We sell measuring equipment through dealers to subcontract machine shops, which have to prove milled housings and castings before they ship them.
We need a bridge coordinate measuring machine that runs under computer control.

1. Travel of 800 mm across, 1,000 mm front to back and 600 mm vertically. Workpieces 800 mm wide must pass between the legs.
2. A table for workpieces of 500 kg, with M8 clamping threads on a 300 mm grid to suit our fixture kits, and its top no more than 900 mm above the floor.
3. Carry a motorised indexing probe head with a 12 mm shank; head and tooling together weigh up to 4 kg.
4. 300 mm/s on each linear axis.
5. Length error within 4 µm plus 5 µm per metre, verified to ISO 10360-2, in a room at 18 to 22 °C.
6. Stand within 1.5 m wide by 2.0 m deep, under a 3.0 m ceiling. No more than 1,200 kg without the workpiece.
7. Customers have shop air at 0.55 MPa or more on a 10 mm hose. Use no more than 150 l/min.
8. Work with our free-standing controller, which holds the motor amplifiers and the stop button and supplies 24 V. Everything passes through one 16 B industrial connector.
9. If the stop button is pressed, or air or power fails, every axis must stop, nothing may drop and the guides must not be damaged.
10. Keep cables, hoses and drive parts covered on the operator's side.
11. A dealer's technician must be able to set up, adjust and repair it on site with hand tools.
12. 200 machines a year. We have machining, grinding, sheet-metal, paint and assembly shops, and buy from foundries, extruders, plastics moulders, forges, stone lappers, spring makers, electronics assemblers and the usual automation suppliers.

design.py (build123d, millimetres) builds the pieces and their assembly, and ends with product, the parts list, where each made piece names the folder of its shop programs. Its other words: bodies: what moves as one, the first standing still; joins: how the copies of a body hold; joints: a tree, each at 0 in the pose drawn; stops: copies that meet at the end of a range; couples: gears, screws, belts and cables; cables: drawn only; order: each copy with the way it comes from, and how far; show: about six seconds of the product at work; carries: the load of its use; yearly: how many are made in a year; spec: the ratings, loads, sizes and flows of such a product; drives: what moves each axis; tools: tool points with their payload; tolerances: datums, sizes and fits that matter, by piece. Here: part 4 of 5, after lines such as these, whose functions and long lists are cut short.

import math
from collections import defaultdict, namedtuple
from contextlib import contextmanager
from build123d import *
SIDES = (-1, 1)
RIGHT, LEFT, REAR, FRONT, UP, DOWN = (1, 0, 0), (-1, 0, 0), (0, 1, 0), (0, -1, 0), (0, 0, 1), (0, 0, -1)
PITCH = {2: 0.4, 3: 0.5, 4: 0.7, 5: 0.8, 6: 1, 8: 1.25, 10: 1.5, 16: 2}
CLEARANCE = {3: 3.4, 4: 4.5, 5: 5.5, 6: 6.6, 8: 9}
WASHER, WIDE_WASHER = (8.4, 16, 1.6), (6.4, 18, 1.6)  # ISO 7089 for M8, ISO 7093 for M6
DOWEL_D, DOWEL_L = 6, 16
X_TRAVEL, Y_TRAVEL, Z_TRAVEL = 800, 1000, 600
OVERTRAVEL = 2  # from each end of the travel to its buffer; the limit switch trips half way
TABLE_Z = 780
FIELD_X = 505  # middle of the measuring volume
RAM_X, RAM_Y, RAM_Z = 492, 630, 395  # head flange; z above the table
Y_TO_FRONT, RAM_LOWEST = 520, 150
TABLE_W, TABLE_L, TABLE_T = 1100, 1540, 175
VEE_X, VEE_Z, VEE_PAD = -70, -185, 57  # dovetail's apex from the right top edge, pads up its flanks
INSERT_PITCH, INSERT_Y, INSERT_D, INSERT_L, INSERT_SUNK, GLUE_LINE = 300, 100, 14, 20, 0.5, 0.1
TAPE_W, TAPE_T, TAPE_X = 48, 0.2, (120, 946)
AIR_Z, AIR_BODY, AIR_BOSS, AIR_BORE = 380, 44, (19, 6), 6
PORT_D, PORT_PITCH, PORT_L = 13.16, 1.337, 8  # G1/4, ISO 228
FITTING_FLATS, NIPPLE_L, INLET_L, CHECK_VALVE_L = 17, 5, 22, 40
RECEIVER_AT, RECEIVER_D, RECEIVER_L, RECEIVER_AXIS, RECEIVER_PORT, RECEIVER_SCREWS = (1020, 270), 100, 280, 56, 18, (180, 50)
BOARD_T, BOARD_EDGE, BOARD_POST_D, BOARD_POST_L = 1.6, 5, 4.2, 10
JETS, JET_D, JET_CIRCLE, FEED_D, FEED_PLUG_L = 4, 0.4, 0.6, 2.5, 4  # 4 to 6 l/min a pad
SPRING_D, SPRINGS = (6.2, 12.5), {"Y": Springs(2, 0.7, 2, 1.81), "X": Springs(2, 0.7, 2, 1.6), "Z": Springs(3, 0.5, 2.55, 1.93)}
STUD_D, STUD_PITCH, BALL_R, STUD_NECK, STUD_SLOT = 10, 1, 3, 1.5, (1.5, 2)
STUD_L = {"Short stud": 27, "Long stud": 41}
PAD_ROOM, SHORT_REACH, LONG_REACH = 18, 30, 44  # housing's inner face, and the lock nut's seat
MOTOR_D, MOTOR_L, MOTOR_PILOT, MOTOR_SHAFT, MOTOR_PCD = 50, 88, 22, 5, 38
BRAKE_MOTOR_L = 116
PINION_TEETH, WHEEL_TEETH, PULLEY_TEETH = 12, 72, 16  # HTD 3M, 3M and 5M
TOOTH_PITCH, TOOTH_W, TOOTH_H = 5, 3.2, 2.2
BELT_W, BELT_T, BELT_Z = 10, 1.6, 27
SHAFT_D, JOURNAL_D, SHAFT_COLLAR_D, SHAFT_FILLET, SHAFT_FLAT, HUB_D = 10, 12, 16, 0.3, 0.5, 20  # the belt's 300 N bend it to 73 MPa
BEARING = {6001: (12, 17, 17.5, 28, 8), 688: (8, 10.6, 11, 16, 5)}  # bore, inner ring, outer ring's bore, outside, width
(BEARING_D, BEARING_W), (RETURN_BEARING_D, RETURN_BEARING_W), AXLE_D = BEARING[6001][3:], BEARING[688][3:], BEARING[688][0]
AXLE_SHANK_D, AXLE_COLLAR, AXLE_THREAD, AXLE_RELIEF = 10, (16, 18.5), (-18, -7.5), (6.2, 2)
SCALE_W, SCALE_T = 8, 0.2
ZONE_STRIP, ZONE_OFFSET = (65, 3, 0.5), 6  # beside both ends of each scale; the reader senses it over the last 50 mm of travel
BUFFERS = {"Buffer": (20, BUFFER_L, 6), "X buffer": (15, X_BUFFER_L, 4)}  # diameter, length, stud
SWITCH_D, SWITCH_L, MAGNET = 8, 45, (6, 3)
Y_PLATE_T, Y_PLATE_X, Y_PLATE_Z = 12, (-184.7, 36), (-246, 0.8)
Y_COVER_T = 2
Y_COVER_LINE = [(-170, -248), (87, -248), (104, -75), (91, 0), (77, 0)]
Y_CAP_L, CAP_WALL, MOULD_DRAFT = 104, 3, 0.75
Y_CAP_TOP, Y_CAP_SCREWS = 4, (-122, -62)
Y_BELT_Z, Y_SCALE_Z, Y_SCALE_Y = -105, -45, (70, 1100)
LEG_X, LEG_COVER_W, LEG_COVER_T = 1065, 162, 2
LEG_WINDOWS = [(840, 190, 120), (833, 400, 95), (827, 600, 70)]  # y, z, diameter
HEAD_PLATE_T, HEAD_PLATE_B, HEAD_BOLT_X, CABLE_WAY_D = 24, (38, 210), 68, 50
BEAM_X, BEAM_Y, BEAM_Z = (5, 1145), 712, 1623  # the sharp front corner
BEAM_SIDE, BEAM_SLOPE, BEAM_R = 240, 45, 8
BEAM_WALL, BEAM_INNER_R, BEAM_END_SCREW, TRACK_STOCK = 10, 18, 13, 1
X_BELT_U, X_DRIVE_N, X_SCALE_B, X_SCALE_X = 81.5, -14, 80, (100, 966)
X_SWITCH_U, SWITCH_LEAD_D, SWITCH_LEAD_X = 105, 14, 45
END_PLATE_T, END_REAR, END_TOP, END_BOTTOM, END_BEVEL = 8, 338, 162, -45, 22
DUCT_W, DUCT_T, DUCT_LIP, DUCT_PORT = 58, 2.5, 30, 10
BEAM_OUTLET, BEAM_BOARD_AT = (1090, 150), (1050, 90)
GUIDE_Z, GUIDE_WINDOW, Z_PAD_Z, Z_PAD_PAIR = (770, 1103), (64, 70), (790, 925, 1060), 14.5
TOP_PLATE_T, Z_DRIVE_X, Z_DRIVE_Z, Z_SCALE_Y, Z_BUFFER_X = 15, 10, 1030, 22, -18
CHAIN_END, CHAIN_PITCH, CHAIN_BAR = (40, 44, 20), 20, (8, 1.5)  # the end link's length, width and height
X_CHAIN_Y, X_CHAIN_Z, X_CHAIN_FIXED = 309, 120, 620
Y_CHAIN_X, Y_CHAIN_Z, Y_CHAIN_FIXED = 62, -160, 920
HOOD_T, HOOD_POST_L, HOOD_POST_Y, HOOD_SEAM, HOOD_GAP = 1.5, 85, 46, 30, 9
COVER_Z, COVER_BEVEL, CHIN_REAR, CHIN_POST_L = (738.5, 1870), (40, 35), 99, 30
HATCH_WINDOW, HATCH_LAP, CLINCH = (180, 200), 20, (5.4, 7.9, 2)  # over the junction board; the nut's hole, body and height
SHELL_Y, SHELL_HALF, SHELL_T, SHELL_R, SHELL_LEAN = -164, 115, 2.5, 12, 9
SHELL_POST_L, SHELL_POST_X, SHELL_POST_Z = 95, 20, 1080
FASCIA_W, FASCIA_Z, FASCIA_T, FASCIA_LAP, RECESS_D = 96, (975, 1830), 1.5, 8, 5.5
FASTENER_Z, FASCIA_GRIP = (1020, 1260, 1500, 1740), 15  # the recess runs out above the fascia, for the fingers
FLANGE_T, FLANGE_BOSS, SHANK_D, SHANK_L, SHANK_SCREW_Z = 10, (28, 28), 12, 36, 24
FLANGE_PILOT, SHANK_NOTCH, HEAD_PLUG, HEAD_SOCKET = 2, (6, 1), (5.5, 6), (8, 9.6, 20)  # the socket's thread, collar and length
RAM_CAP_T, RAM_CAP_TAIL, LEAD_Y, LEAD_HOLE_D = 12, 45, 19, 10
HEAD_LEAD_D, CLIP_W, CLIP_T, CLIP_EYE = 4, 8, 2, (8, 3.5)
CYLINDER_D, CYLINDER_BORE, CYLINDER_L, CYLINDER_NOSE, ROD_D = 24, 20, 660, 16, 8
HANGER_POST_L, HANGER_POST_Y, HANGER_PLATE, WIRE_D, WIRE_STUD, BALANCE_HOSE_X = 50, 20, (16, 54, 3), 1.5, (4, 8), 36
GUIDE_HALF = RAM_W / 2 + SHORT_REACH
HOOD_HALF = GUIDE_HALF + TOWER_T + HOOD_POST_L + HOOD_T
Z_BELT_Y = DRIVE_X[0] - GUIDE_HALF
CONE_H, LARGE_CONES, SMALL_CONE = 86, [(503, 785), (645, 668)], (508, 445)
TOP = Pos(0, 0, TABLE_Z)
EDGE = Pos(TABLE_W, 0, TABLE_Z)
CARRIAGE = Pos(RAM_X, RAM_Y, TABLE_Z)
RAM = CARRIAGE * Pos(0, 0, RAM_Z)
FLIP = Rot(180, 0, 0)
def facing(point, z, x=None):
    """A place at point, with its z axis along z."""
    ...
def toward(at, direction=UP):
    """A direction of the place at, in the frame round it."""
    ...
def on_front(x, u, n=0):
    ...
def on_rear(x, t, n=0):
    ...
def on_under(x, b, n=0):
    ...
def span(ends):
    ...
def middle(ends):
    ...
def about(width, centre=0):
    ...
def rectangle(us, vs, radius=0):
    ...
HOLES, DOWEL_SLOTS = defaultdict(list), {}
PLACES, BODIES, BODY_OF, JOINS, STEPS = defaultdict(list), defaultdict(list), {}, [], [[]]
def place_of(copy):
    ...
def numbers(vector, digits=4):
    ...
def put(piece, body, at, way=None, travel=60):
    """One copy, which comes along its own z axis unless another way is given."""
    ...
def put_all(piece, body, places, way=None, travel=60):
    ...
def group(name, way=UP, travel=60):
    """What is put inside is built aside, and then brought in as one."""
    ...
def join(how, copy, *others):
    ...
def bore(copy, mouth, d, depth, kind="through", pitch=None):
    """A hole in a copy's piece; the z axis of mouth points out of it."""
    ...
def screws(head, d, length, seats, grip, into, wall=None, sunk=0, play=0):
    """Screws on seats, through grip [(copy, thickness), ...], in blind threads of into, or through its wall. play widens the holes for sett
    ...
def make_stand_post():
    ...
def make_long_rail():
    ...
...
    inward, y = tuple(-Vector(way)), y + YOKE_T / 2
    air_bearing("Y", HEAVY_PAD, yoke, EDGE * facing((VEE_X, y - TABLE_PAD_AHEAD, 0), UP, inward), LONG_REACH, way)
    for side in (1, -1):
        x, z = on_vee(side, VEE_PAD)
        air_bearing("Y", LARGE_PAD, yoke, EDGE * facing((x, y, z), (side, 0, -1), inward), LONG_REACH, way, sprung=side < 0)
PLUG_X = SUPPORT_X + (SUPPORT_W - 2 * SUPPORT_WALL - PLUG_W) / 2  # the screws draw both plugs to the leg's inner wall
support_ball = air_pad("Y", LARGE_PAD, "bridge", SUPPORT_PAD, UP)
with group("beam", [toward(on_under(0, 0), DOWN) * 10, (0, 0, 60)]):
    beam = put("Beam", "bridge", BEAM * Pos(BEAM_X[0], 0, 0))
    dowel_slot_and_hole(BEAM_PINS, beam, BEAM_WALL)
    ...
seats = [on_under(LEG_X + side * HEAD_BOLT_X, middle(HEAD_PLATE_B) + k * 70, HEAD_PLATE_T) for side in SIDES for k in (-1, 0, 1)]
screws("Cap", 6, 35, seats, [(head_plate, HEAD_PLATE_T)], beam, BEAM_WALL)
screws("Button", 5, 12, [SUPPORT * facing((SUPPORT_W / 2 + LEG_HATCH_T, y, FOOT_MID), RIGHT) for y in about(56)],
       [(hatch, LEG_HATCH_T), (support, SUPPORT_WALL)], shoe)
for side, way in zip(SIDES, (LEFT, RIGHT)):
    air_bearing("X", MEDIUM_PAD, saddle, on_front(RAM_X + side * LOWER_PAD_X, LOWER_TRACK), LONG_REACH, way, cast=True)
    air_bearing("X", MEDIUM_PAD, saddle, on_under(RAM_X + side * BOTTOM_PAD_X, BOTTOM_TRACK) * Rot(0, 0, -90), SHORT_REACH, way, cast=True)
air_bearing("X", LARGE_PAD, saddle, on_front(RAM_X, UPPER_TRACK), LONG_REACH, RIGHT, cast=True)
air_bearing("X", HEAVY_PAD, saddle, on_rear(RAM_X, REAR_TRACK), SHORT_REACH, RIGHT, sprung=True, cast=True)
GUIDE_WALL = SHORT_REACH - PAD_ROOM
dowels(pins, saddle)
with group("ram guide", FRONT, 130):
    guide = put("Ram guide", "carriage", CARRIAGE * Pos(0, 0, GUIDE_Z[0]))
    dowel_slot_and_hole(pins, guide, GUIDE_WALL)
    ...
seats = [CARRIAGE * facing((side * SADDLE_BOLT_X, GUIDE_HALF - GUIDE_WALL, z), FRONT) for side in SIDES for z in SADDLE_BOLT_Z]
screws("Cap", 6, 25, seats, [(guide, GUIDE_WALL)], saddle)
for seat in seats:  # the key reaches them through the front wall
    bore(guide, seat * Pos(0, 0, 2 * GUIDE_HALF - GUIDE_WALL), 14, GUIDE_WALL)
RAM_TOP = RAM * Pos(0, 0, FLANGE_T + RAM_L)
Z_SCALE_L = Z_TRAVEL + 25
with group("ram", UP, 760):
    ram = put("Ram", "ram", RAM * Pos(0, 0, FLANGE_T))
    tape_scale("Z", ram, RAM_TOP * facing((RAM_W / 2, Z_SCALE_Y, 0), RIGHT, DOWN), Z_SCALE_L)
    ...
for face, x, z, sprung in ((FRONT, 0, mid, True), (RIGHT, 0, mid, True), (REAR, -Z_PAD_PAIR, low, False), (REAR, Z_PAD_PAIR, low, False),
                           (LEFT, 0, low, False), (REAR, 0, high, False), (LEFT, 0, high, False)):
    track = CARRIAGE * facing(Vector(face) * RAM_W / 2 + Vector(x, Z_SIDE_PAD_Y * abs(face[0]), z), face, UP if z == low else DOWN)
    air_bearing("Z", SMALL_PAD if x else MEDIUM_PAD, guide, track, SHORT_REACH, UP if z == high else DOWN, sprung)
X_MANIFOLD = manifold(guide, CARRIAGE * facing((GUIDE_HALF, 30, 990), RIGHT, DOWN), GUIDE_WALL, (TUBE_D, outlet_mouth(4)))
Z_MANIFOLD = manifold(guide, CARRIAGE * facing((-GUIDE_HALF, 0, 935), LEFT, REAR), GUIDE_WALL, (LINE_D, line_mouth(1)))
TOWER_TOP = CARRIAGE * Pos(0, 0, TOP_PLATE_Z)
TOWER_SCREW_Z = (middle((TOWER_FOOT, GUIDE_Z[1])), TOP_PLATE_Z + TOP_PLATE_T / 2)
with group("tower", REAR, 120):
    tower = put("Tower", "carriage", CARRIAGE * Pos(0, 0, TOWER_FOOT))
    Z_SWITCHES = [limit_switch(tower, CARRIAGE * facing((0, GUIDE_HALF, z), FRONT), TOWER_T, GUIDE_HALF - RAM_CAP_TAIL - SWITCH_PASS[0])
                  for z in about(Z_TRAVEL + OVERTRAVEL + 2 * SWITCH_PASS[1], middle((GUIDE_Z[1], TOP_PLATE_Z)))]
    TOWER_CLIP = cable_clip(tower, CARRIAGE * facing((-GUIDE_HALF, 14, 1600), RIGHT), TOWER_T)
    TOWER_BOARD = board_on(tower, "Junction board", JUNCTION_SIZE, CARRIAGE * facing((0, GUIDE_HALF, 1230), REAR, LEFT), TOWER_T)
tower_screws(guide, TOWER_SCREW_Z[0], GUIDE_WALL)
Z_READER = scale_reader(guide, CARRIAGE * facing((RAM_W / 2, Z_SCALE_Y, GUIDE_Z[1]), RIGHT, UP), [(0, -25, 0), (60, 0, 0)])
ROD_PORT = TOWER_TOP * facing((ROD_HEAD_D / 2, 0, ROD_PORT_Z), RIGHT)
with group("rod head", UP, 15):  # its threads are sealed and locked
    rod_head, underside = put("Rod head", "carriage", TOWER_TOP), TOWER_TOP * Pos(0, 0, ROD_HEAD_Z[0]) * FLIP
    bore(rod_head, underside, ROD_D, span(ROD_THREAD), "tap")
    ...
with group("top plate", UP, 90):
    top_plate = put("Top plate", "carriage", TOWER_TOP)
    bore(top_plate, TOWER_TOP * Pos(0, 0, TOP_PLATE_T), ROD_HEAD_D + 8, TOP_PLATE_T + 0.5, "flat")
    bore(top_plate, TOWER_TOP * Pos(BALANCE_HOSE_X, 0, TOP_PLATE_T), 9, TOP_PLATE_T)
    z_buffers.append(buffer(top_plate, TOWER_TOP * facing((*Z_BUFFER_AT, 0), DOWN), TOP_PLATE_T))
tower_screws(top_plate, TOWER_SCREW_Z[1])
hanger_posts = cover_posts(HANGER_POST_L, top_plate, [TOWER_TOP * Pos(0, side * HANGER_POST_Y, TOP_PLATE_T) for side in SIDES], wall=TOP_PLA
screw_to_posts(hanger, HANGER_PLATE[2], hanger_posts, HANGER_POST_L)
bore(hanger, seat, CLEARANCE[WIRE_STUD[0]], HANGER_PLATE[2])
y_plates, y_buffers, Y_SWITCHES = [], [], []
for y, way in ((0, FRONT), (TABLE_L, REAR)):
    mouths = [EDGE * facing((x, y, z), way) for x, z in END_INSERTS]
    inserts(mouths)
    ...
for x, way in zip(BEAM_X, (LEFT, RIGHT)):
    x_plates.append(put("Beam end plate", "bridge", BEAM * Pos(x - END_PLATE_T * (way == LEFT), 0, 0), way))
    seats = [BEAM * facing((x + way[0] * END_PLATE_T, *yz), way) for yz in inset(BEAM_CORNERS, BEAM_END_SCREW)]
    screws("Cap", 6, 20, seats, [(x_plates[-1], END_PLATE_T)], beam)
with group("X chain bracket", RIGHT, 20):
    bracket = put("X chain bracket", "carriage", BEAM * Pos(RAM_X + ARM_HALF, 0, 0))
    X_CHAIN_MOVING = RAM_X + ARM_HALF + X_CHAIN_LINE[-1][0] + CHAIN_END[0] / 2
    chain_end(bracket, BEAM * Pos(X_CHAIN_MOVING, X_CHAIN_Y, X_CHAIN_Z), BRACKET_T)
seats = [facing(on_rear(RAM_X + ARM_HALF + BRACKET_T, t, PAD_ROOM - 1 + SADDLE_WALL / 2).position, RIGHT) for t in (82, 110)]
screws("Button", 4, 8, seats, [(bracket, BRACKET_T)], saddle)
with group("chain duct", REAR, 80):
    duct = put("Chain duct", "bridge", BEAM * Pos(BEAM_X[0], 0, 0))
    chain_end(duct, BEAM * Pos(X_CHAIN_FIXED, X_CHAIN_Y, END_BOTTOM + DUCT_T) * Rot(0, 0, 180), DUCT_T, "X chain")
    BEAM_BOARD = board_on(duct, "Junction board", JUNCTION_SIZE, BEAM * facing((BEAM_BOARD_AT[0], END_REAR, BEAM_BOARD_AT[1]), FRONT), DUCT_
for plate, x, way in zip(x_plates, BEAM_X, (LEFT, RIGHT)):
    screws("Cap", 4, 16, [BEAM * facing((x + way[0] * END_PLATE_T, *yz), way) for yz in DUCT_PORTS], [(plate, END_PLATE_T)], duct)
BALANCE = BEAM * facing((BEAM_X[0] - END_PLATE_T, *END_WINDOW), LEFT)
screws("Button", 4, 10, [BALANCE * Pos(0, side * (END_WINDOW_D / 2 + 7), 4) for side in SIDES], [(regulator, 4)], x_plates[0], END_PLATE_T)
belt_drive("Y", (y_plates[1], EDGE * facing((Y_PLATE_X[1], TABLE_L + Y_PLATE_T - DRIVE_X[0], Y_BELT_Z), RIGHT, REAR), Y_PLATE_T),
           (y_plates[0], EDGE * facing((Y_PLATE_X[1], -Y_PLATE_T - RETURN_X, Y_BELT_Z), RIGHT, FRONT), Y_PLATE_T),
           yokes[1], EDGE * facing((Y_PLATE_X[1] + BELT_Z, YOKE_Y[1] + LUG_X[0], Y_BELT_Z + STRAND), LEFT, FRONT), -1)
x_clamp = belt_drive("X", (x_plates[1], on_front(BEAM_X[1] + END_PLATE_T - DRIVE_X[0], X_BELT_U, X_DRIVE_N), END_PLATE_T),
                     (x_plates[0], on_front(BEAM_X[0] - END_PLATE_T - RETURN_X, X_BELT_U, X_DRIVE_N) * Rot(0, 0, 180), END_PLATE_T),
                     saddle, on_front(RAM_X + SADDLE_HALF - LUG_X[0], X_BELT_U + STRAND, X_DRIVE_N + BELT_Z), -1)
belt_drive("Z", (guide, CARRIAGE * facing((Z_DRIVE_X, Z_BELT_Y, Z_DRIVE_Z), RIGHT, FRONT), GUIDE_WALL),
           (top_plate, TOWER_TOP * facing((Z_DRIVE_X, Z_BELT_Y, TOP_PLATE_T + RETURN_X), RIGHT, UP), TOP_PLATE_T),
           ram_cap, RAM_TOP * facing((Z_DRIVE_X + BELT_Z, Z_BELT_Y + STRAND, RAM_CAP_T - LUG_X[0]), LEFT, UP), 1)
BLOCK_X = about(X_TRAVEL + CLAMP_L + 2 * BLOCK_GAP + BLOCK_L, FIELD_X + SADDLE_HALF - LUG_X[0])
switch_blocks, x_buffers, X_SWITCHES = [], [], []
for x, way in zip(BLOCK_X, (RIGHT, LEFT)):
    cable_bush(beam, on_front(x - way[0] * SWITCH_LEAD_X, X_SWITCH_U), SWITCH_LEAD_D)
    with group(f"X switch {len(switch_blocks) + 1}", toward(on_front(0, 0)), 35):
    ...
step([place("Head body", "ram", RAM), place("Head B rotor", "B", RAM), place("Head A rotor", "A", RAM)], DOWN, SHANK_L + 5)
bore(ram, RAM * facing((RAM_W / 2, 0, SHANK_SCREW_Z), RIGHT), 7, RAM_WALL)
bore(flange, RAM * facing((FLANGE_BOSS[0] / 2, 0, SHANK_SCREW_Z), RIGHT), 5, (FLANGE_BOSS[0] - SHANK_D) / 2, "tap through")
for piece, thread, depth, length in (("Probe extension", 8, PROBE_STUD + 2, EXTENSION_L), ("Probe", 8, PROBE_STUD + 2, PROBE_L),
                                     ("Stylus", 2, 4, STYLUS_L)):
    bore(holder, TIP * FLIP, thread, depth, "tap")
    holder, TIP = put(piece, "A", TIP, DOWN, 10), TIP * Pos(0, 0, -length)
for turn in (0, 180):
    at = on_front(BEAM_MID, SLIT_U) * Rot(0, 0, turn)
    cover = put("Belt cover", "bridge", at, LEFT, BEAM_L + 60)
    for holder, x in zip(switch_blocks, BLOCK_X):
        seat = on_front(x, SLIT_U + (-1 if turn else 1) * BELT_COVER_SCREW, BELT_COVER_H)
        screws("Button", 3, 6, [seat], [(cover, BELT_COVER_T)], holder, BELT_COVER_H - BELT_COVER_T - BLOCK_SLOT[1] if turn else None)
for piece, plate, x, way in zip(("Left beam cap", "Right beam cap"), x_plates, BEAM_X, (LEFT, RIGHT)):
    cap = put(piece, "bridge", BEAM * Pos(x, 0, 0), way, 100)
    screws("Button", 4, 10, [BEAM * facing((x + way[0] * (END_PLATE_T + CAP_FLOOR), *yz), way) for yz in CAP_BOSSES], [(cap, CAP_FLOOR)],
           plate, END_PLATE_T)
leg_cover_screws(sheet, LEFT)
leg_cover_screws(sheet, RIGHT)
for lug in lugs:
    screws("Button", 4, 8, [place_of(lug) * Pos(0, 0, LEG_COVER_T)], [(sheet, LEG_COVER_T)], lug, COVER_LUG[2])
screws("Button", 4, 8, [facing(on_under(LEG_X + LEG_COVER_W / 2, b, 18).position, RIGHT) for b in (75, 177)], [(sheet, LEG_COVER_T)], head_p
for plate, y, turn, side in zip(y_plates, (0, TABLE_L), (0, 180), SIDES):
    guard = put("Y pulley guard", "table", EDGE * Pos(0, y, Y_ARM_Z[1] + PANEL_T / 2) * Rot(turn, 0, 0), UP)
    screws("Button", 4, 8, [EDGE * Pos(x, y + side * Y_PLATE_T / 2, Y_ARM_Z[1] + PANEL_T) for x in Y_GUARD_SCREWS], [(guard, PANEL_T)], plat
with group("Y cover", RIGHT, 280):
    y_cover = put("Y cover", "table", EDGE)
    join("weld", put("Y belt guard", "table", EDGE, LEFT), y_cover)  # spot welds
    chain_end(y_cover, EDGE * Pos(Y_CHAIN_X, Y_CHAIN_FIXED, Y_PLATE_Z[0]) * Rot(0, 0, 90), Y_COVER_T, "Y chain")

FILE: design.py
for plate, piece, y, way in zip(y_plates, ("Front cap", "Rear cap"), (0, TABLE_L), (FRONT, REAR)):
    y_screw = y + way[1] * Y_PLATE_T / 2
    screws("Button", 4, 8, [EDGE * facing((x, y_screw, Y_COVER_LINE[0][1]), DOWN) for x in (-150, 20)], [(y_cover, Y_COVER_T)], plate)
for plate, piece, y, way in zip(y_plates, ("Front cap", "Rear cap"), (0, TABLE_L), (FRONT, REAR)):
    cap, y_screw = put(piece, "table", EDGE * Pos(0, y, 0), way, Y_CAP_L), y + way[1] * Y_PLATE_T / 2
    screws("Button", 4, 10, [EDGE * Pos(x, y_screw, Y_CAP_TOP) for x in Y_CAP_SCREWS], [(cap, Y_CAP_TOP - Y_PLATE_Z[1])], plate)

hood_posts = {}
for side, way in zip(SIDES, (LEFT, RIGHT)):
    hood_posts[side] = [cover_posts(HOOD_POST_L, host, [CARRIAGE * facing((side * TOWER_HALF, HOOD_POST_Y, z), way)], tower, wall)[0]
                        for host, z, wall in zip((guide, top_plate), TOWER_SCREW_Z, (GUIDE_WALL + 2, None))]
with group("hood", [(0, -30, 30), (0, 0, 1150)]):
    back = put("Hood back", "carriage", CARRIAGE)
    hood_sides = {side: put("Hood side", "carriage", CARRIAGE * Pos(side * (HOOD_HALF - HOOD_T / 2), 0, 0), (side, 0, 0)) for side in SIDES}
    join("weld", back, *hood_sides.values())  # TIG, ground flush
    spots = [CARRIAGE * HATCH * Pos(x, y, 0) for x, y, _ in rectangle(*(about(size + HATCH_LAP) for size in HATCH_WINDOW))]
    join("press", back, *put_all("Clinch nut", "carriage", [spot * Pos(0, 0, -HOOD_T) * FLIP for spot in spots], travel=10))
    hatch = put("Hood hatch", "carriage", CARRIAGE * HATCH)
    for spot in spots:
        bore(back, spot, CLINCH[0], HOOD_T)
        bore(hatch, spot * Pos(0, 0, HOOD_T), CLEARANCE[4], HOOD_T)
    put_all("Button screw M4x6", "carriage", [spot * Pos(0, 0, HOOD_T) for spot in spots], travel=10)
for side in SIDES:
    screw_to_posts(hood_sides[side], HOOD_T, hood_posts[side], HOOD_POST_L)
chin_posts = cover_posts(CHIN_POST_L, guide, [CARRIAGE * facing((side * 45, GUIDE_HALF - GUIDE_WALL / 2, GUIDE_Z[0]), DOWN) for side in SIDES])
screw_to_posts(put("Chin", "carriage", CARRIAGE * Pos(0, 0, COVER_Z[0]), DOWN), HOOD_T, chin_posts, CHIN_POST_L)
shell_posts = cover_posts(SHELL_POST_L, guide, [CARRIAGE * facing((side * SHELL_POST_X, -GUIDE_HALF, SHELL_POST_Z), FRONT)
                                                for side in SIDES], wall=GUIDE_WALL)
shell_posts += cover_posts(SHELL_POST_L, top_plate, [CARRIAGE * facing((SHELL_POST_X, -GUIDE_HALF, TOWER_SCREW_Z[1]), FRONT)])
shell = put("Front shell", "carriage", CARRIAGE, FRONT, 200)
seats = [place_of(post) * Pos(0, 0, SHELL_POST_L + SHELL_T) for post in shell_posts]
put_all("Wide washer", "carriage", seats, travel=15)
for post, seat in zip(shell_posts, seats):  # only 0.5 N m, so that the plastic doesn't creep
    screws("Button", POST_THREAD, 10, [seat * Pos(0, 0, WIDE_WASHER[2])], [(None, WIDE_WASHER[2]), (shell, SHELL_T)], post)
fasteners = put_all("Fascia fastener", "carriage", [CARRIAGE * facing((0, SHELL_Y + RECESS_D, z), FRONT) for z in FASTENER_Z])
join("glue", shell, *fasteners)
join("glue", put("Fascia", "carriage", CARRIAGE * Pos(0, SHELL_Y - GLUE_LINE, FASCIA_Z[0]), FRONT), *fasteners)

# ---- The workpiece on its stands

cones = put_all("Large cone stand", "table", [TOP * Pos(*xy, 0) for xy in LARGE_CONES],
                travel=10) + [put("Small cone stand", "table", TOP * Pos(*SMALL_CONE, 0), travel=10)]
for cone in cones:
    join("rests", cone, table)
join("rests", put("Workpiece", "table", TOP * Pos(*SMALL_CONE, CONE_H), RIGHT, 200), *cones)

# ---- Cables and air lines

CABLES = []
POWER, TRUNK, LEAD = (6, "black rubber"), (8, "grey plastic"), (3, "black rubber")
AIR_MAIN, AIR_BALANCE, AIR_PAD = (LINE_D, "blue plastic"), (4, "blue plastic"), (TUBE_D, "blue plastic")
BEND, PLUG_H_ON_BOARD = 3.4, 3
INTERLOCK_PLUGS = {"controller": (0, -51), "trunk": (-6, -24), "front limit": (-72, -22), "rear limit": (-72, -38), "balance switch": (72, -12),
                   "valve": (72, -26), "bearing switch": (72, -40),
                   **{f"{axis} {end}": (x, y) for axis, x in zip("XYZ", (-48, 0, 48)) for end, y in (("amplifier", 8), ("motor", 52))}}
JUNCTION_PLUGS = {"trunk in": (0, -23), "trunk out": (0, 23), "reader": (-16, 0), "second": (16, 0), "low limit": (-43, -12), "high limit": (43, -12),
                  "head": (43, 8)}


def via(at, *points):
    return [(at * Pos(*point)).position for point in points]


def cable(kind, **runs):
    """A cable along corner points, body by body; each corner is rounded to the cable's bend radius."""
    corners = [(body, Vector(point)) for body, points in runs.items() for point in points]
    ways = [(b - a).normalized() for (_, a), (_, b) in zip(corners, corners[1:])]
    through = [(*corners[0], ways[0])]
    for (body, point), before, after in zip(corners[1:], ways, ways[1:]):
        reach = BEND * kind[0] * math.tan(math.radians(before.get_angle(after)) / 2)
        through += [(body, point - before * reach, before)] + [(body, point + after * reach, after)] * (reach > 0.5)
    through.append((*corners[-1], ways[-1]))
    CABLES.append({"d": kind[0], "finish": kind[1], "through": [[body, numbers(point, 1), numbers(way, 3)] for body, point, way in through]})


def plug(board, name, rise):
    """From a board's connector straight out."""
    x, y = (INTERLOCK_PLUGS if board is INTERLOCK else JUNCTION_PLUGS)[name]
    return via(board, (x, y, PLUG_H_ON_BOARD), (x, y, rise))


def out_of(at, length):
    return via(at, (0, 0, 0), (0, 0, length))


def outlet(at, k, length):
    return out_of(at * outlet_mouth(k), length)


def line_port(at, side, length):
    return out_of(at * line_mouth(side), length)


def then(points, *moves):
    """Carries a run on; each move names the coordinates that change."""
    points = [Vector(point) for point in points]
    for move in moves:
        points.append(Vector(*(move.get(axis, value) for axis, value in zip("xyz", points[-1]))))
    return points


CHAIN_LIE, SLOT_X = 10.5, TABLE_W + 20
Y_LOW, Y_HIGH = (TABLE_Z + z + CHAIN_LIE for z in (Y_PLATE_Z[0], Y_CHAIN_Z))
X_LOW, X_HIGH = (BEAM_Z + z + CHAIN_LIE for z in (END_BOTTOM + DUCT_T, X_CHAIN_Z))
Y_LOOP, X_LOOP, Y_CROSSING, OVER_RAIL = 1260, 235, 840, 572


def chain_runs(fixed, moving, loop, height):
    """Lengths of a chain's lower run, its loop and its upper run, between the end links."""
    straight = lambda end: abs(loop - end) - height / 2 - CHAIN_END[0] / 2
    return straight(fixed), math.pi * height / 2, straight(moving)


CHAINS = {"Y chain": chain_runs(Y_CHAIN_FIXED, Y_CHAIN_MOVING, Y_LOOP, Y_HIGH - Y_LOW),
          "X chain": chain_runs(X_CHAIN_FIXED, X_CHAIN_MOVING, X_LOOP, X_HIGH - X_LOW)}


def y_chain(lane, rise_y, top):
    """Across the floor of the Y cover, round its chain and up the drive leg. lane is across the chain."""
    x = TABLE_W + Y_CHAIN_X + lane
    fixed = [(x, Y_CROSSING - lane, Y_LOW), (x, Y_CHAIN_FIXED, Y_LOW), (x, Y_LOOP, Y_LOW)]
    moving = [(x, Y_LOOP, Y_HIGH), (x, Y_CHAIN_MOVING, Y_HIGH), (x, rise_y, Y_HIGH), (SLOT_X, rise_y, Y_HIGH + 38), (SLOT_X, rise_y, TABLE_Z + 2),
              (LEG_X + top[0], rise_y, TABLE_Z + 62), *via(on_under(LEG_X + top[0], middle(HEAD_PLATE_B) + top[1]), (0, 0, 70))]
    return fixed, moving


def from_stand(start, lane):
    return then(start, dict(y=Y_CROSSING - lane), dict(z=OVER_RAIL), dict(x=885), dict(x=945, z=Y_LOW))


def through_beam(top, across, down):
    """From the head of the leg to the outlet in the beam's back."""
    return via(on_under(LEG_X + top[0], middle(HEAD_PLATE_B) + top[1]), (0, 0, -40)) + via(on_rear(*BEAM_OUTLET), (across, down, -30),
            (across, down, 40))


def x_chain(lane):
    """Along the duct, round its chain and up over the saddle."""
    y, x = BEAM_Y + X_CHAIN_Y + lane, RAM_X + 115 + lane
    fixed = [(940, y, X_LOW), (X_CHAIN_FIXED, y, X_LOW), (X_LOOP, y, X_LOW)]
    return fixed, then([(X_LOOP, y, X_HIGH)], dict(x=X_CHAIN_MOVING), dict(x=x), dict(y=945), dict(z=1860))


def into_duct(points, lane):
    return then(points, dict(y=BEAM_Y + X_CHAIN_Y + lane))


# Motors
socket_pin = lambda x: via(SOCKET, (x, 0, -14))
motor_plug = lambda axis: plug(INTERLOCK, f"{axis} motor", 0)[:1]
motor_lead = lambda axis, way, length: out_of(place_of(MOTORS[axis][0]) * facing(Vector(way) * MOTOR_D / 2 + Vector(0, 0, 2 - MOTOR_L),
        way), length)[::-1]
for axis, x, rise in zip("XYZ", (-6, -18, -30), (62, 72, 82)):
    cable(POWER, table=then(socket_pin(x), dict(y=INTERLOCK.position.Y - rise)) + plug(INTERLOCK, f"{axis} amplifier", rise)[::-1])
cable(POWER, table=then(motor_plug("Y"), dict(y=1120), dict(z=OVER_RAIL + 8), dict(y=1300), dict(x=953, z=569), dict(y=TABLE_L + 50))
      + then(motor_lead("Y", FRONT, 60)))
fixed, moving = y_chain(-14, 890, (14, -8))
cable(POWER, table=from_stand(motor_plug("X"), -14) + fixed, bridge=moving + through_beam((14, -8), 0, 0)[:1] + motor_lead("X", LEFT, 85))
fixed, moving = y_chain(-7, 880, (14, 8))
x_fixed, x_moving = x_chain(-12)
cable(POWER, table=from_stand(motor_plug("Z"), -7) + fixed, bridge=into_duct(moving + through_beam((14, 8), -8, 10), -12) + x_fixed,
      carriage=then(x_moving, dict(y=800), dict(x=RAM_X - 110), dict(y=RAM_Y + Z_BELT_Y, z=1846), dict(x=RAM_X + Z_DRIVE_X + 2 - MOTOR_L, z=1815))
      + motor_lead("Z", FRONT, 0)[:1])

# Signal trunk, readers and limit switches
cable(TRUNK, table=then(socket_pin(24), dict(y=INTERLOCK.position.Y - 50)) + plug(INTERLOCK, "controller", 50)[::-1])
fixed, moving = y_chain(1, 868, (0, 0))
cable(TRUNK, table=from_stand(plug(INTERLOCK, "trunk", 0)[:1], 1) + fixed, bridge=moving + through_beam((0, 0), -10, -4)[:2]
      + via(on_rear(*BEAM_OUTLET), (-10, -4, 15)) + plug(BEAM_BOARD, "trunk in", 40)[::-1])
x_fixed, x_moving = x_chain(-3)
cable(TRUNK, bridge=then(plug(BEAM_BOARD, "trunk out", 45), dict(x=995, y=BEAM_Y + X_CHAIN_Y - 3, z=1650)) + x_fixed,
      carriage=then(x_moving, dict(y=850), dict(x=RAM_X, y=TOWER_BOARD.position.Y + 50, z=1900)) + plug(TOWER_BOARD, "trunk in", 50)[::-1])
for switch, name, y in zip(Y_SWITCHES, ("front limit", "rear limit"), (780, 1100)):
    run = then(out_of(switch, 14), dict(x=1020, z=575), dict(y=switch.position.Y - 40 * toward(switch).Y), dict(x=940, z=560), dict(y=y),
               dict(x=760, z=OVER_RAIL), dict(z=330))
    cable(LEAD, table=run + plug(INTERLOCK, name, 70)[::-1])
cable(LEAD, bridge=then(out_of(Y_READER, 180), dict(z=TABLE_Z + 2), dict(x=LEG_X - 14, z=TABLE_Z + 62))
      + via(on_under(LEG_X - 14, middle(HEAD_PLATE_B) - 10), (0, 0, 70))
      + through_beam((-14, -10), 2, -18) + plug(BEAM_BOARD, "second", 25)[::-1])
for switch, name, x, across in zip(X_SWITCHES, ("low limit", "high limit"), (BLOCK_X[0] - SWITCH_LEAD_X, BLOCK_X[1] + SWITCH_LEAD_X), (-10, 10)):
    run = out_of(switch, 0)[:1] + via(on_front(x, X_SWITCH_U), (0, 0, X_DRIVE_N + BELT_Z), (0, 0, -50)) + via(on_rear(*BEAM_OUTLET),
            (across, -15, -45), (across, -15, 20))
    cable(LEAD, bridge=run + plug(BEAM_BOARD, name, 25)[::-1])
cable(LEAD, carriage=then(out_of(X_READER, 14), dict(y=RAM_Y + 85, z=1600), dict(x=RAM_X + 135), dict(z=1880),
                          dict(x=RAM_X + 60, y=TOWER_BOARD.position.Y + 30, z=2010))
      + plug(TOWER_BOARD, "reader", 30)[::-1])
cable(LEAD, carriage=then(out_of(Z_READER, 16), dict(x=RAM_X + 85), dict(y=TOWER_BOARD.position.Y + 38), dict(x=RAM_X + 40, z=2010))
      + plug(TOWER_BOARD, "second", 38)[::-1])
for switch, name in zip(Z_SWITCHES, ("low limit", "high limit")):
    cable(LEAD, carriage=out_of(switch, 14) + plug(TOWER_BOARD, name, 22)[::-1])

# The head plugs into the flange as its shank goes home. The socket's lead climbs inside the ram, and hangs in a loop beside it
up_the_ram = then(via(RAM, (0, LEAD_Y, HEAD_SOCKET[2])) + via(RAM_TOP, (0, LEAD_Y, 30)), dict(x=RAM_CLIP.X, y=RAM_CLIP.Y), dict(z=RAM_CLIP.Z - 140))
cable((HEAD_LEAD_D, "black rubber"), ram=up_the_ram,
      carriage=then([(TOWER_CLIP.X, TOWER_CLIP.Y, up_the_ram[-1].Z)], dict(z=TABLE_Z + 1650), dict(x=RAM_X - 88), dict(y=TOWER_BOARD.position.Y + 30),
      dict(x=RAM_X - 60, z=2100)) + plug(TOWER_BOARD, "head", 30)[::-1])

# Air unit: the leads of its switches and valve
for k, name in zip((3, 4, 5), ("balance switch", "valve", "bearing switch")):
    top = via(AIR_PLACES[k], (0, AIR_BODY + 10, AIR_BODY / 2))
    cable(LEAD, table=then(top, dict(z=480), dict(x=900, y=top[0].Y - 30, z=530), dict(z=OVER_RAIL + 15), dict(x=740), dict(z=320))
          + plug(INTERLOCK, name, 60)[::-1])

# Counterbalance: from the first switch to the regulator in the beam's left end, then to the head of the hollow rod
fixed, moving = y_chain(15, 848, (-14, 8))
branch = then(out_of(AIR_PLACES[3] * facing((0, -AIR_BODY / 2 - 6, AIR_BODY / 2), FRONT), 20), dict(x=950), dict(y=Y_CROSSING - 15, z=440),
              dict(x=912, z=500), dict(z=Y_LOW))
cable(AIR_BALANCE, table=branch + fixed, bridge=moving + through_beam((-14, 8), 0, 0)[:1] + via(BALANCE, (0, -8, -1000), (0, -8, -6)))
x_fixed, x_moving = x_chain(13)
cable(AIR_BALANCE, bridge=into_duct(via(BALANCE, (0, 8, -6), (0, 8, -1000)) + via(on_rear(*BEAM_OUTLET), (14, 8, -30), (14, 8, 40)), 13) + x_fixed,
      carriage=then(x_moving, dict(y=RAM_Y + 90), dict(z=TOWER_TOP.position.Z + 55), dict(x=RAM_X + BALANCE_HOSE_X, y=RAM_Y),
                    dict(z=ROD_PORT.position.Z)) + via(ROD_PORT, (0, 0, BARB_L)))

# Bearing air: from the check valve through the receiver, one line through the three manifolds, and a tube to each pad
receiver_port = lambda side: RECEIVER * facing((side * (RECEIVER_L / 2 + RECEIVER_PORT), 0, RECEIVER_AXIS), (side, 0, 0))
feed = out_of(receiver_port(1), 30)
cable(AIR_MAIN, table=then(via(air_port(5, 1), (0, 0, CHECK_VALVE_L)), dict(y=feed[1].Y)) + feed[::-1])
fixed, moving = y_chain(9, 857, (0, 0))
cable(AIR_MAIN, table=then([receiver_port(-1).position], dict(y=Y_CROSSING - 9), dict(z=410), dict(x=905, z=480), dict(z=Y_LOW)) + fixed,
      bridge=then(moving[:3], dict(x=SLOT_X + 8, z=Y_HIGH + 30), dict(z=TABLE_Z + 108), dict(x=SLOT_X + 19, y=657),
                  dict(z=TABLE_Z + LONG_REACH + MANIFOLD[2] / 2))
      + line_port(Y_MANIFOLD, -1, 0)[:1])
window = LEG_WINDOWS[0]
into_leg = lambda points, y, top: then(points, dict(y=window[0] + y, z=TABLE_Z + window[1]),
                                       dict(x=LEG_X + top[0])) + via(on_under(LEG_X + top[0], middle(HEAD_PLATE_B) + top[1]), (0, 0, 70))
x_fixed, x_moving = x_chain(6)
cable(AIR_MAIN, bridge=into_duct(into_leg(line_port(Y_MANIFOLD, 1, 28.5), -15, (0, 15)) + through_beam((0, 15), 4, 14), 6) + x_fixed,
      carriage=then(x_moving, dict(y=740)) + line_port(X_MANIFOLD, -1, 28)[::-1])
cable(AIR_MAIN, carriage=then(line_port(X_MANIFOLD, 1, 115), dict(y=RAM_Y - 85), dict(x=RAM_X - GUIDE_HALF - MANIFOLD[2] / 2))
      + line_port(Z_MANIFOLD, -1, 35)[::-1])
for k, barb in enumerate(BARBS["Y"][:6]):
    rear, face = divmod(k, 3)
    start = then(outlet(Y_MANIFOLD, k, 14 + 4 * k), dict(z=TABLE_Z + 78), dict(x=SLOT_X + 9, y=700), dict(y=792 + 4 * k))
    round_the_stone = [[dict(z=TABLE_Z + 9)], [dict(z=TABLE_Z - 130)], [dict(z=TABLE_Z - 190), dict(x=1010)]][face]
    cable(AIR_PAD, bridge=then(start, *round_the_stone) + out_of(barb, 120)[::-1])
support_way = on_under(PLUG_X, 124)
bore(beam, support_way, 8, BEAM_WALL)
start = then(outlet(Y_MANIFOLD, 6, 14), dict(z=TABLE_Z + 78), dict(x=LEG_X - 64, y=700))
cable(AIR_PAD, bridge=into_leg(start, -30, (-4, -16)) + via(on_under(LEG_X - 4, middle(HEAD_PLATE_B) - 16), (0, 0, -28))
      + then(out_of(BARBS["Y"][6], 11.5), dict(z=1620))[::-1])
for k, barb in enumerate(BARBS["X"]):
    start = then(outlet(X_MANIFOLD, (6, 0, 5, 1, 3, 2)[k], 14), dict(x=RAM_X + 100 + 4 * k))
    x = start[-1].X
    over = [at.position for at in (on_front(x, 200, 50), on_rear(x, -22, 12))]
    if k == 0:  # between the ram guide and the beam's nose
        middle_run = then(start, dict(y=RAM_Y + 72, z=BEAM_Z + 10), dict(x=RAM_X + 10))[-2:]
    elif k in (1, 3):  # down between the saddle and the beam's back
        down = [(x, 12 + 5 * k), (barb.position.X, 12 + 5 * k), (barb.position.X, BEAM_SIDE - 6)]
        middle_run = over + [on_rear(*point, 8).position for point in down]
    else:
        middle_run = {2: [], 4: over[:1], 5: over}[k]
    cable(AIR_PAD, carriage=start + middle_run + out_of(barb, x - barb.position.X if k > 3 else 22)[::-1])
for k, barb in enumerate(BARBS["Z"]):
    if k < 5:  # in by the side window
        level = TABLE_Z + 848 + 5 * k
        start = then(outlet(Z_MANIFOLD, (1, 0, 4, 5, 3)[k], 12), dict(x=RAM_X - 95), dict(y=RAM_Y, z=level))
        aside = [dict(x=RAM_X - 41), dict(y=RAM_Y + (-35, -42, 35, 42)[k])] + [dict(x=RAM_X + 41)] * (k == 1) if k < 4 else []
        run = then(start, *aside, dict(x=barb.position.X, y=barb.position.Y))
    else:  # and up inside the guide
        run = then(outlet(Z_MANIFOLD, (6, 2)[k - 5], 14), dict(x=RAM_X - 95), dict(y=RAM_Y + (16, -16)[k - 5], z=TABLE_Z + 880), dict(x=RAM_X - 41),
                   dict(z=TABLE_Z + 915),
                   *[dict(y=RAM_Y + 42, z=TABLE_Z + 970)] * (k == 5)) + out_of(barb, 25)[1:]
    cable(AIR_PAD, carriage=run + [barb.position])

# ---- The product

PALE, DARK, GREY, BLACK, BRIGHT = "#dedccb paint", "#2b2c2e paint", "#5a5c5c plastic", "#242424 anodised aluminium", "aluminium"
PLATE, PROFILE, SHEET, STEEL, PANEL = "aluminium 6061-T6", "aluminium 6063-T6", "aluminium 5052-H32", "mild steel S235", "steel DC01"
# Pad faces and the tracks of beam and ram are ground flat, hard anodised and lapped
MADE = [
    (STEEL, DARK, ["Stand post", "Long rail", "Cross rail", "Stand plate"]),
    (PANEL, DARK, ["Side panel", "Air panel", "Front panel", "Rear panel", "Y belt guard", "Y pulley guard"]),
    (PANEL, PALE, ["Y cover"]),
    (PANEL, "zinc steel", ["Reader bracket", "Reader arm", "Y chain bracket", "X chain bracket", "Hanger plate"]),
    (STEEL, "blackened steel", ["Yoke"]),
    ("stainless steel 304", "stainless steel", ["Coupling blade", "Inner flange", "Outer flange", "Return flange"]),
    ("stainless steel 303", "stainless steel", ["Table insert", "Return axle", "Rod head"]),
    ("alloy steel 42CrMo4", "blackened steel", ["Drive shaft"]),
    ("stainless steel 420", "stainless steel", ["Short stud", "Long stud", "Ball seat"]),
    ("aluminium A356", BRIGHT, ["Drive leg", "Saddle"]),
    (PLATE, BLACK, ["Beam", "Ram", "Head flange", "Head plate", "Support head", "Y end plate", "Air pad 70", "Air pad 52",
                    "Air pad 40", "Air pad 28"]),
    (PLATE, BRIGHT, ["Foot plate", "Support shoe", "Beam end plate", "Switch block", "Ram guide", "Top plate", "Ram cap",
                     "Drive bracket", "Return bracket",
                     "Bearing housing", "Inner spacer", "Outer spacer", "Drive pulley", "Return pulley", "Belt clamp",
                     "Clamp plate", "Coupling lug"]),
    (PROFILE, PALE, ["Support leg"]),
    (PROFILE, "#ecece6 paint", ["Belt cover"]),
    (PROFILE, BLACK, ["Chain duct"]),
    (SHEET, BRIGHT, ["Tower"]),
    (SHEET, PALE, ["Leg cover side", "Leg cover lid", "Leg cover front", "Leg cover back", "Leg cover lug", "Hood side", "Hood back",
                   "Hood hatch", "Chin", "Leg hatch"]),
    ("ABS", GREY, ["Front cap", "Rear cap", "Left beam cap", "Right beam cap"]),
    ("ABS", "#dedccb plastic", ["Front shell"]),
    ("ABS", "#66665c plastic", ["Fascia"]),
    ("FR4", "green plastic", ["Interlock board", "Junction board"]),
]


def male(d, ends, pitch=None):
    return {"male": True, "d": d, "pitch": pitch or PITCH[d], "from": [0, 0, ends[0]], "to": [0, 0, ends[1]]}


def unit(name, finish, grams, *threads, **more):
    return {"bought": name, "finish": finish, "grams": grams, **({"threads": list(threads)} if threads else {}), **more}


MOTOR = "DC servo motor 24 V 70 W, 0.2 N m, with tachometer"
BRAKE_MOTOR = MOTOR + " and spring-applied holding brake 24 V 6 W, 0.4 N m"
HEAD = "motorised indexing probe head, two servo axes with toothed locks and built-in drivers, 24 V and RS-485, 0.45 N m"
CYLINDER = "low-friction air cylinder, bore 20, stroke 620, hollow rod"
PORT_THREAD = male(PORT_D, (-PORT_L, 0), PORT_PITCH)
PIECES = {name: {"folder": name.lower().replace(" ", "_"), "material": material, "finish": finish} for material, finish, names in MADE
          for name in names}
for name, length in STUD_L.items():
    PIECES[name]["threads"] = [male(STUD_D, (STUD_NECK + STUD_D / 2 - BALL_R, length), STUD_PITCH)]
PIECES["Y cover"]["inside"] = DARK
PIECES["Return axle"]["threads"] = [male(AXLE_D, (AXLE_THREAD[0], AXLE_THREAD[1] - AXLE_RELIEF[1]))]
PIECES |= {
    "Table": unit("lapped granite surface plate 1100 x 1540 x 175 with dovetail, DIN 876", "#232325 paint", 850000, material="granite"),
    "Edge tape": unit("self-adhesive vinyl marking tape, 48 wide", "#d8cf3a plastic", 20, material="PVC"),
    "Levelling foot": unit("levelling foot M16, base 90", "zinc steel", 750, male(16, (34, 95))),

    "Isolator": unit("adjustable rubber and steel machine mount M16, 12 kN", "black rubber", 650, male(16, (-45, 0)), material="steel"),
    "Anti-tip bolt": {"bought": "ISO4017 M16x60"},
    "Nut M16": {"bought": "ISO4035 M16"},
    "Nut M8": {"bought": "ISO4035 M8"},
    "Nut M4": {"bought": "ISO4032 M4"},
    "Washer": {"bought": "ISO7089 M8"},
    "Wide washer": unit("wide washer ISO 7093 for M6", "zinc steel", 2.8, material="steel"),
    "Stud nut": {"bought": "ISO4035 M10x1"},
    "Switch nut": {"bought": "ISO4035 M8x1"},
    "Dowel": {"bought": f"ISO2338 {DOWEL_D}x{DOWEL_L}"},
    "Board post": {"bought": f"STANDOFF M3x{BOARD_POST_L}"},
    **{f"Bearing {number} {ring} ring": {"bought": f"BEARING {number}"} for number in BEARING for ring in ("inner", "outer")},
    **{name: {"bought": f"{standard} {name.split()[-1]}", "finish": "blackened steel"} for name in PLACES
       for head, standard in (("Cap screw", "ISO4762"), ("Button screw", "ISO7380"), ("Set screw", "ISO4026")) if name.startswith(head)},
    **{f"{axis} disc springs": unit(f"disc spring stack DIN 2093, {stack.count} of {SPRING_D[1]} x {SPRING_D[0]} x {stack.thickness}, free height {stack.free}",
                                    "blackened steel", 1.1) for axis, stack in SPRINGS.items()},
    "Barb": unit("barb fitting M3 for 3 mm tube", "brass", 0.7, male(3, (-BARB_THREAD, 0))),
    "Rod barb": unit("barb fitting M5 for 4 mm tube", "brass", 2, male(5, (-BARB_THREAD, 0))),
    **{f"Blanking plug {d}": unit(f"blanking plug for a {d} mm push-in port", "black plastic", d / 8, material="PA6") for d in COLLET_L},
    "Double nipple": unit("hexagon double nipple G1/4", "brass", 22, PORT_THREAD, male(PORT_D, (NIPPLE_L, NIPPLE_L + PORT_L), PORT_PITCH)),
    "Inlet fitting": unit("push-in fitting G1/4 for 10 mm hose", "brass", 24, PORT_THREAD),
    "Check valve": unit("check valve G1/4 with push-in outlet for 8 mm hose", "brass", 35, PORT_THREAD),
    "Air receiver": unit("air receiver 2 l, 1.6 MPa, with feet and two 8 mm push-in fittings", "stainless steel", 1400),
    "Manifold": unit("push-in air manifold, 8 mm line, seven 3 mm outlets", "#3c5f9a plastic", 45),
    "Air filter": unit("compressed-air filter with automatic drain, G1/4", "#b8bcc0 paint", 220),
    "Air regulator": unit("air regulator with gauge, G1/4, set to 0.45 MPa", "#b8bcc0 paint", 290),
    "Pressure switch": unit("pressure switch 24 V on a G1/4 branch block", "#b8bcc0 paint", 190),
    "Air valve": unit("3/2 solenoid valve 24 V 2 W, G1/4", "black plastic", 240),
    "Balance regulator": unit("precision relieving air regulator, 0.01 to 0.4 MPa", "#b8bcc0 paint", 160),
    "Cylinder barrel": unit(CYLINDER, "aluminium", 330, male(CYLINDER_NOSE, (0, RAM_CAP_T), 1.5)),
    "Cylinder rod": unit(CYLINDER, "chrome", 260, male(ROD_D, ROD_THREAD)),
    "Balance wire": unit(f"stainless wire rope {WIRE_D} with two swaged M4 studs, 1.2 kN", "stainless steel", 4,
                         *(male(WIRE_STUD[0], ends) for ends in WIRE_THREADS)),
    "Motor": unit(MOTOR, "black paint", 680),
    "Motor rotor": unit(MOTOR, "steel", 270),
    "Brake motor": unit(BRAKE_MOTOR, "black paint", 880),
    "Brake motor rotor": unit(BRAKE_MOTOR, "steel", 290),
    "Motor pinion": unit(f"timing pulley HTD 3M, {PINION_TEETH} teeth, bore 5", "aluminium", 4),
    "Reduction wheel": unit(f"timing pulley HTD 3M, {WHEEL_TEETH} teeth, bore {SHAFT_D}", "aluminium", 88),
    "Reduction belt": unit("toothed belt HTD 267-3M-9", "black rubber", 7, material="rubber"),
    **{f"{axis} belt": unit(f"endless steel-cord toothed belt HTD {TOOTH_PITCH * (round(2 * centres / TOOTH_PITCH) + PULLEY_TEETH)}-5M-{BELT_W}",
                            "black rubber", round(0.08 * centres), material="TPU") for axis, centres in BELT_CENTRES.items()},
    **{f"{axis} scale": unit(f"self-adhesive steel tape scale, 20 um pitch, with reference mark, {length} long", "chrome", round(length / 80),
                             material="stainless steel")
       for axis, length in (("X", span(X_SCALE_X)), ("Y", span(Y_SCALE_Y)), ("Z", Z_SCALE_L))},
    "Scale clamp": unit("end clamp for an 8 mm tape scale", "blackened steel", 3, material="steel"),
    "Zone strip": unit("self-adhesive magnetic limit strip for a read head", "black plastic", 0.4),
    "Reader": unit("optical linear encoder read head 5 V, 0.1 um, with reference and limit outputs", "black paint", 45),
    "Magnet": {"bought": f"MAGNET {MAGNET[0]}x{MAGNET[1]}"},
    "Cable clip": unit("nylon P-clip for a 4 mm cable", "black plastic", 0.5, material="PA6"),
    **{f"Cable bush {d}": unit(f"ribbed push-in rubber grommet for a {d} mm hole", "black rubber", d / 15, material="rubber")
       for d in (SWITCH_LEAD_D, CABLE_WAY_D)},
    "Clinch nut": {"bought": "CLINCH M4"},
    "Fascia fastener": unit("pair of polyamide hook-and-loop pads on adhesive foam, 25 square", "black plastic", 1.5, material="PA6"),
    "Limit switch": unit("magnetic proximity sensor M8x1, 24 V, normally closed, 3 mT", "stainless steel", 14, male(SWITCH_D, (-SWITCH_L, 0), 1)),
    **{name: unit(f"rubber buffer {d} x {length} with M{stud} stud, 70 Shore A", "black rubber", d * d / 25, male(stud, (-BUFFER_STUD, 0)))
       for name, (d, length, stud) in BUFFERS.items()},
    **{name: unit(f"polyamide cable chain, 38 x 17 inside, {round(sum(runs) / CHAIN_PITCH)} links of {CHAIN_PITCH} and the fixed end link",
                  "black plastic", round(0.35 * sum(runs))) for name, runs in CHAINS.items()},
    "Chain end": unit("moving end link of a polyamide cable chain, 38 x 17 inside", "black plastic", 12),
    "Controller socket": unit("bulkhead socket 16 B, 24 V, 6 power contacts of 16 A and 75 signal contacts", "#8d9094 paint", 260),
    **{f"Cover post {length}": unit(f"steel hexagon spacer M{POST_THREAD} x {length}, male and female", "zinc steel", round(0.68 * length),
                                    male(POST_THREAD, (-POST_STUD, 0)))
       for length in (CHIN_POST_L, HANGER_POST_L, HOOD_POST_L, SHELL_POST_L)},
    "Head socket": unit("keyed panel socket M8x1, 6 poles, 1.5 A", "stainless steel", 5, male(HEAD_SOCKET[0], (0, FLANGE_T + FLANGE_PILOT), 1)),
    "Head body": unit(HEAD, "#d9d6cf paint", 280),
    "Head B rotor": unit(HEAD, "#d9d6cf paint", 270),
    "Head A rotor": unit(HEAD, "#d9d6cf paint", 95),
    "Probe extension": unit("probe extension M8", "stainless steel", 18, male(8, (0, PROBE_STUD))),
    "Probe": unit("touch-trigger probe M8 with magnetic module", "stainless steel", 22, male(8, (0, PROBE_STUD))),
    "Stylus": unit("stylus M2, 20 long, 4 mm ruby ball", "stainless steel", 1, male(2, (0, 3))),
    "Large cone stand": unit("conical work stand, base 82", "chrome", 1500, prop=True),
    "Small cone stand": unit("conical work stand, base 34", "chrome", 260, prop=True),
    "Workpiece": unit("cast aluminium housing that is being measured", "aluminium", 3600, prop=True),
}
for name, holes in list(HOLES.items()):
    for hole in holes:
        if hole.kind.startswith("tap"):
            end = numbers(Vector(hole.at) + Vector(hole.along) * hole.depth)
            PIECES[name].setdefault("threads", []).append({"male": False, "d": hole.d, "pitch": hole.pitch, "from": hole.at, "to": end})

TRAVEL = {"Y": (-Y_TO_FRONT, Y_TRAVEL - Y_TO_FRONT), "X": about(X_TRAVEL, FIELD_X - RAM_X), "Z": (RAM_LOWEST - RAM_Z, RAM_LOWEST + Z_TRAVEL - RAM_Z)}
# With the probe pointing down, the controller ends Z where the stylus meets the table; the last 64 mm serve a probe that is swung aside
RANGE = {axis: (low - OVERTRAVEL, high + OVERTRAVEL) for axis, (low, high) in TRAVEL.items()}
SLIDES = [("Y", "table", "bridge", EDGE * Pos(VEE_X, middle(FOOT_Y), -TABLE_T / 2), REAR),
          ("X", "bridge", "carriage", on_front(RAM_X, BEAM_SIDE / 2, -BEAM_SIDE / 12 ** 0.5), RIGHT),
          ("Z", "carriage", "ram", CARRIAGE * Pos(0, 0, Z_PAD_Z[1]), UP)]
MEETS = {"Y": zip(yokes, y_buffers), "X": zip([x_clamp] * 2, x_buffers), "Z": zip([ram_cap] * 2, z_buffers)}


def copies(piece, shape):
    return [at * shape for at in PLACES[piece]]


if __name__ == "__main__":
    assembly = Compound(children=[
        *copies("Stand post", make_stand_post()),  # Stand post
        *copies("Cross rail", make_cross_rail()),  # Cross rail
        *copies("Long rail", make_long_rail()),  # Long rail
        *copies("Stand plate", make_stand_plate()),  # Stand plate
        *copies("Levelling foot", make_levelling_foot()),  # Levelling foot
        *copies("Nut M16", make_nut(16)),  # Nut M16
        *copies("Isolator", make_isolator()),  # Isolator
        *copies("Anti-tip bolt", make_anti_tip_bolt()),  # Anti-tip bolt
        *copies("Air panel", make_air_panel()),  # Air panel
        *copies("Air filter", make_air_filter()),  # Air filter
        *copies("Button screw M4x8", make_button_screw(4, 8)),  # Button screw M4x8
        *copies("Air regulator", make_air_regulator()),  # Air regulator
        *copies("Pressure switch", make_pressure_switch()),  # Pressure switch
        *copies("Air valve", make_air_valve()),  # Air valve
        *copies("Double nipple", make_air_fitting(NIPPLE_L + PORT_L, PORT_D)),  # Double nipple
        *copies("Check valve", make_air_fitting(CHECK_VALVE_L)),  # Check valve
        *copies("Inlet fitting", make_air_fitting(INLET_L)),  # Inlet fitting
        *copies("Air receiver", make_air_receiver()),  # Air receiver
        *copies("Button screw M4x6", make_button_screw(4, 6)),  # Button screw M4x6
        *copies("Side panel", make_side_panel()),  # Side panel
        *copies("Front panel", make_front_panel()),  # Front panel
        *copies("Rear panel", make_rear_panel()),  # Rear panel
        *copies("Controller socket", make_socket()),  # Controller socket
        *copies("Board post", make_board_post()),  # Board post
        *copies("Interlock board", make_interlock_board()),  # Interlock board
        *copies("Button screw M3x6", make_button_screw(3, 6)),  # Button screw M3x6
        *copies("Table", make_table()),  # Table
        *copies("Table insert", make_table_insert()),  # Table insert
        *copies("Edge tape", make_strip(TABLE_L, TAPE_W, TAPE_T)),  # Edge tape
        *copies("Y scale", make_strip(span(Y_SCALE_Y), SCALE_W, SCALE_T)),  # Y scale
        *copies("Zone strip", make_strip(*ZONE_STRIP)),  # Zone strip
        *copies("Foot plate", make_foot_plate()),  # Foot plate
        *copies("Dowel", make_dowel()),  # Dowel
        *copies("Drive leg", make_drive_leg()),  # Drive leg
        *copies("Cap screw M8x30", make_cap_screw(8, 30)),  # Cap screw M8x30
        *copies("Head plate", make_head_plate()),  # Head plate
        *copies("Yoke", make_yoke()),  # Yoke
        *copies("Magnet", make_magnet()),  # Magnet
        *copies("Cap screw M8x45", make_cap_screw(8, 45)),  # Cap screw M8x45
        *copies("Reader bracket", make_reader_bracket()),  # Reader bracket
        *copies("Button screw M3x8", make_button_screw(3, 8)),  # Button screw M3x8
        *copies("Reader", make_reader()),  # Reader
        *copies("Y chain bracket", make_y_chain_bracket()),  # Y chain bracket
        *copies("Chain end", make_chain_end()),  # Chain end
        *copies("Button screw M4x10", make_button_screw(4, 10)),  # Button screw M4x10
        *copies("Nut M4", make_nut(4)),  # Nut M4
        *copies("Manifold", make_manifold()),  # Manifold
        *copies("Cap screw M4x20", make_cap_screw(4, 20)),  # Cap screw M4x20
        *copies("Air pad 70", make_air_pad_70()),  # Air pad 70
        *copies("Set screw M3x4", make_set_screw(3, FEED_PLUG_L)),  # Set screw M3x4
        *copies("Barb", make_barb()),  # Barb
        *copies("Ball seat", make_ball_seat()),  # Ball seat
        *copies("Long stud", make_long_stud()),  # Long stud
        *copies("Stud nut", make_nut(STUD_D)),  # Stud nut
        *copies("Air pad 52", make_air_pad_52()),  # Air pad 52
        *copies("Y disc springs", make_disc_springs("Y")),  # Y disc springs
        *copies("Beam", make_beam()),  # Beam
        *copies("Cable bush 50", make_cable_bush(CABLE_WAY_D)),  # Cable bush 50
        *copies("X scale", make_strip(span(X_SCALE_X), SCALE_W, SCALE_T)),  # X scale
        *copies("Scale clamp", make_scale_clamp()),  # Scale clamp
        *copies("Support head", make_support_head()),  # Support head
        *copies("Cap screw M6x80", make_cap_screw(6, 80)),  # Cap screw M6x80
        *copies("Support leg", make_support_leg()),  # Support leg
        *copies("Button screw M6x10", make_button_screw(6, 10)),  # Button screw M6x10
        *copies("Support shoe", make_support_shoe()),  # Support shoe
        *copies("Button screw M5x10", make_button_screw(5, 10)),  # Button screw M5x10
        *copies("Cap screw M6x35", make_cap_screw(6, 35)),  # Cap screw M6x35
        *copies("Leg hatch", make_leg_hatch()),  # Leg hatch
        *copies("Button screw M5x12", make_button_screw(5, 12)),  # Button screw M5x12
        *copies("Saddle", make_saddle()),  # Saddle
        *copies("Air pad 40", make_air_pad_40()),  # Air pad 40
        *copies("Short stud", make_short_stud()),  # Short stud
        *copies("X disc springs", make_disc_springs("X")),  # X disc springs
        *copies("Ram guide", make_ram_guide()),  # Ram guide
        *copies("Reader arm", make_reader_arm()),  # Reader arm
        *copies("Buffer", make_buffer("Buffer")),  # Buffer
        *copies("Cap screw M6x20", make_cap_screw(6, 20)),  # Cap screw M6x20
        *copies("Cap screw M6x25", make_cap_screw(6, 25)),  # Cap screw M6x25
        *copies("Ram", make_ram()),  # Ram
        *copies("Z scale", make_strip(Z_SCALE_L, SCALE_W, SCALE_T)),  # Z scale
        *copies("Ram cap", make_ram_cap()),  # Ram cap
        *copies("Cable clip", make_cable_clip()),  # Cable clip
        *copies("Cylinder barrel", make_cylinder_barrel()),  # Cylinder barrel
        *copies("Cylinder rod", make_cylinder_rod()),  # Cylinder rod
        *copies("Head flange", make_head_flange()),  # Head flange
        *copies("Head socket", make_head_socket()),  # Head socket
        *copies("Cap screw M4x16", make_cap_screw(4, 16)),  # Cap screw M4x16
        *copies("Air pad 28", make_air_pad_28()),  # Air pad 28
        *copies("Z disc springs", make_disc_springs("Z")),  # Z disc springs
        *copies("Blanking plug 3", make_blanking_plug(TUBE_D)),  # Blanking plug 3
        *copies("Blanking plug 8", make_blanking_plug(LINE_D)),  # Blanking plug 8
        *copies("Tower", make_tower()),  # Tower
        *copies("Limit switch", make_limit_switch()),  # Limit switch
        *copies("Switch nut", make_nut(SWITCH_D)),  # Switch nut
        *copies("Junction board", make_junction_board()),  # Junction board
        *copies("Rod head", make_rod_head()),  # Rod head
        *copies("Rod barb", make_barb(5, 7, 4, 2)),  # Rod barb
        *copies("Balance wire", make_balance_wire()),  # Balance wire
        *copies("Nut M8", make_nut(8)),  # Nut M8
        *copies("Top plate", make_top_plate()),  # Top plate
        *copies("Cover post 50", make_cover_post(50)),  # Cover post 50
        *copies("Hanger plate", make_hanger_plate()),  # Hanger plate
        *copies("Y end plate", make_y_end_plate()),  # Y end plate
        *copies("Beam end plate", make_beam_end_plate()),  # Beam end plate
        *copies("X chain bracket", make_x_chain_bracket()),  # X chain bracket
        *copies("Chain duct", make_chain_duct()),  # Chain duct
        *copies("X chain", make_chain("X chain", CHAINS["X chain"][0])),  # X chain
        *copies("Balance regulator", make_balance_regulator()),  # Balance regulator
        *copies("Drive bracket", make_drive_bracket()),  # Drive bracket
        *copies("Bearing housing", make_bearing_housing()),  # Bearing housing
        *copies("Drive shaft", make_drive_shaft()),  # Drive shaft
        *copies("Bearing 6001 inner ring", make_inner_ring(6001)),  # Bearing 6001 inner ring
        *copies("Bearing 6001 outer ring", make_outer_ring(6001)),  # Bearing 6001 outer ring
        *copies("Inner spacer", make_inner_spacer()),  # Inner spacer
        *copies("Outer spacer", make_outer_spacer()),  # Outer spacer
        *copies("Button screw M8x12", make_button_screw(8, 12)),  # Button screw M8x12
        *copies("Button screw M5x8", make_button_screw(5, 8)),  # Button screw M5x8
        *copies("Cap screw M3x12", make_cap_screw(3, 12)),  # Cap screw M3x12
        *copies("Motor", make_motor()),  # Motor
        *copies("Motor rotor", make_motor_rotor()),  # Motor rotor
        *copies("Brake motor", make_motor("Brake motor", BRAKE_MOTOR_L)),  # Brake motor
        *copies("Brake motor rotor", make_motor_rotor()),  # Brake motor rotor
        *copies("Motor pinion", make_motor_pinion()),  # Motor pinion

        *copies("Set screw M3x5", make_set_screw(3, 5)),  # Set screw M3x5
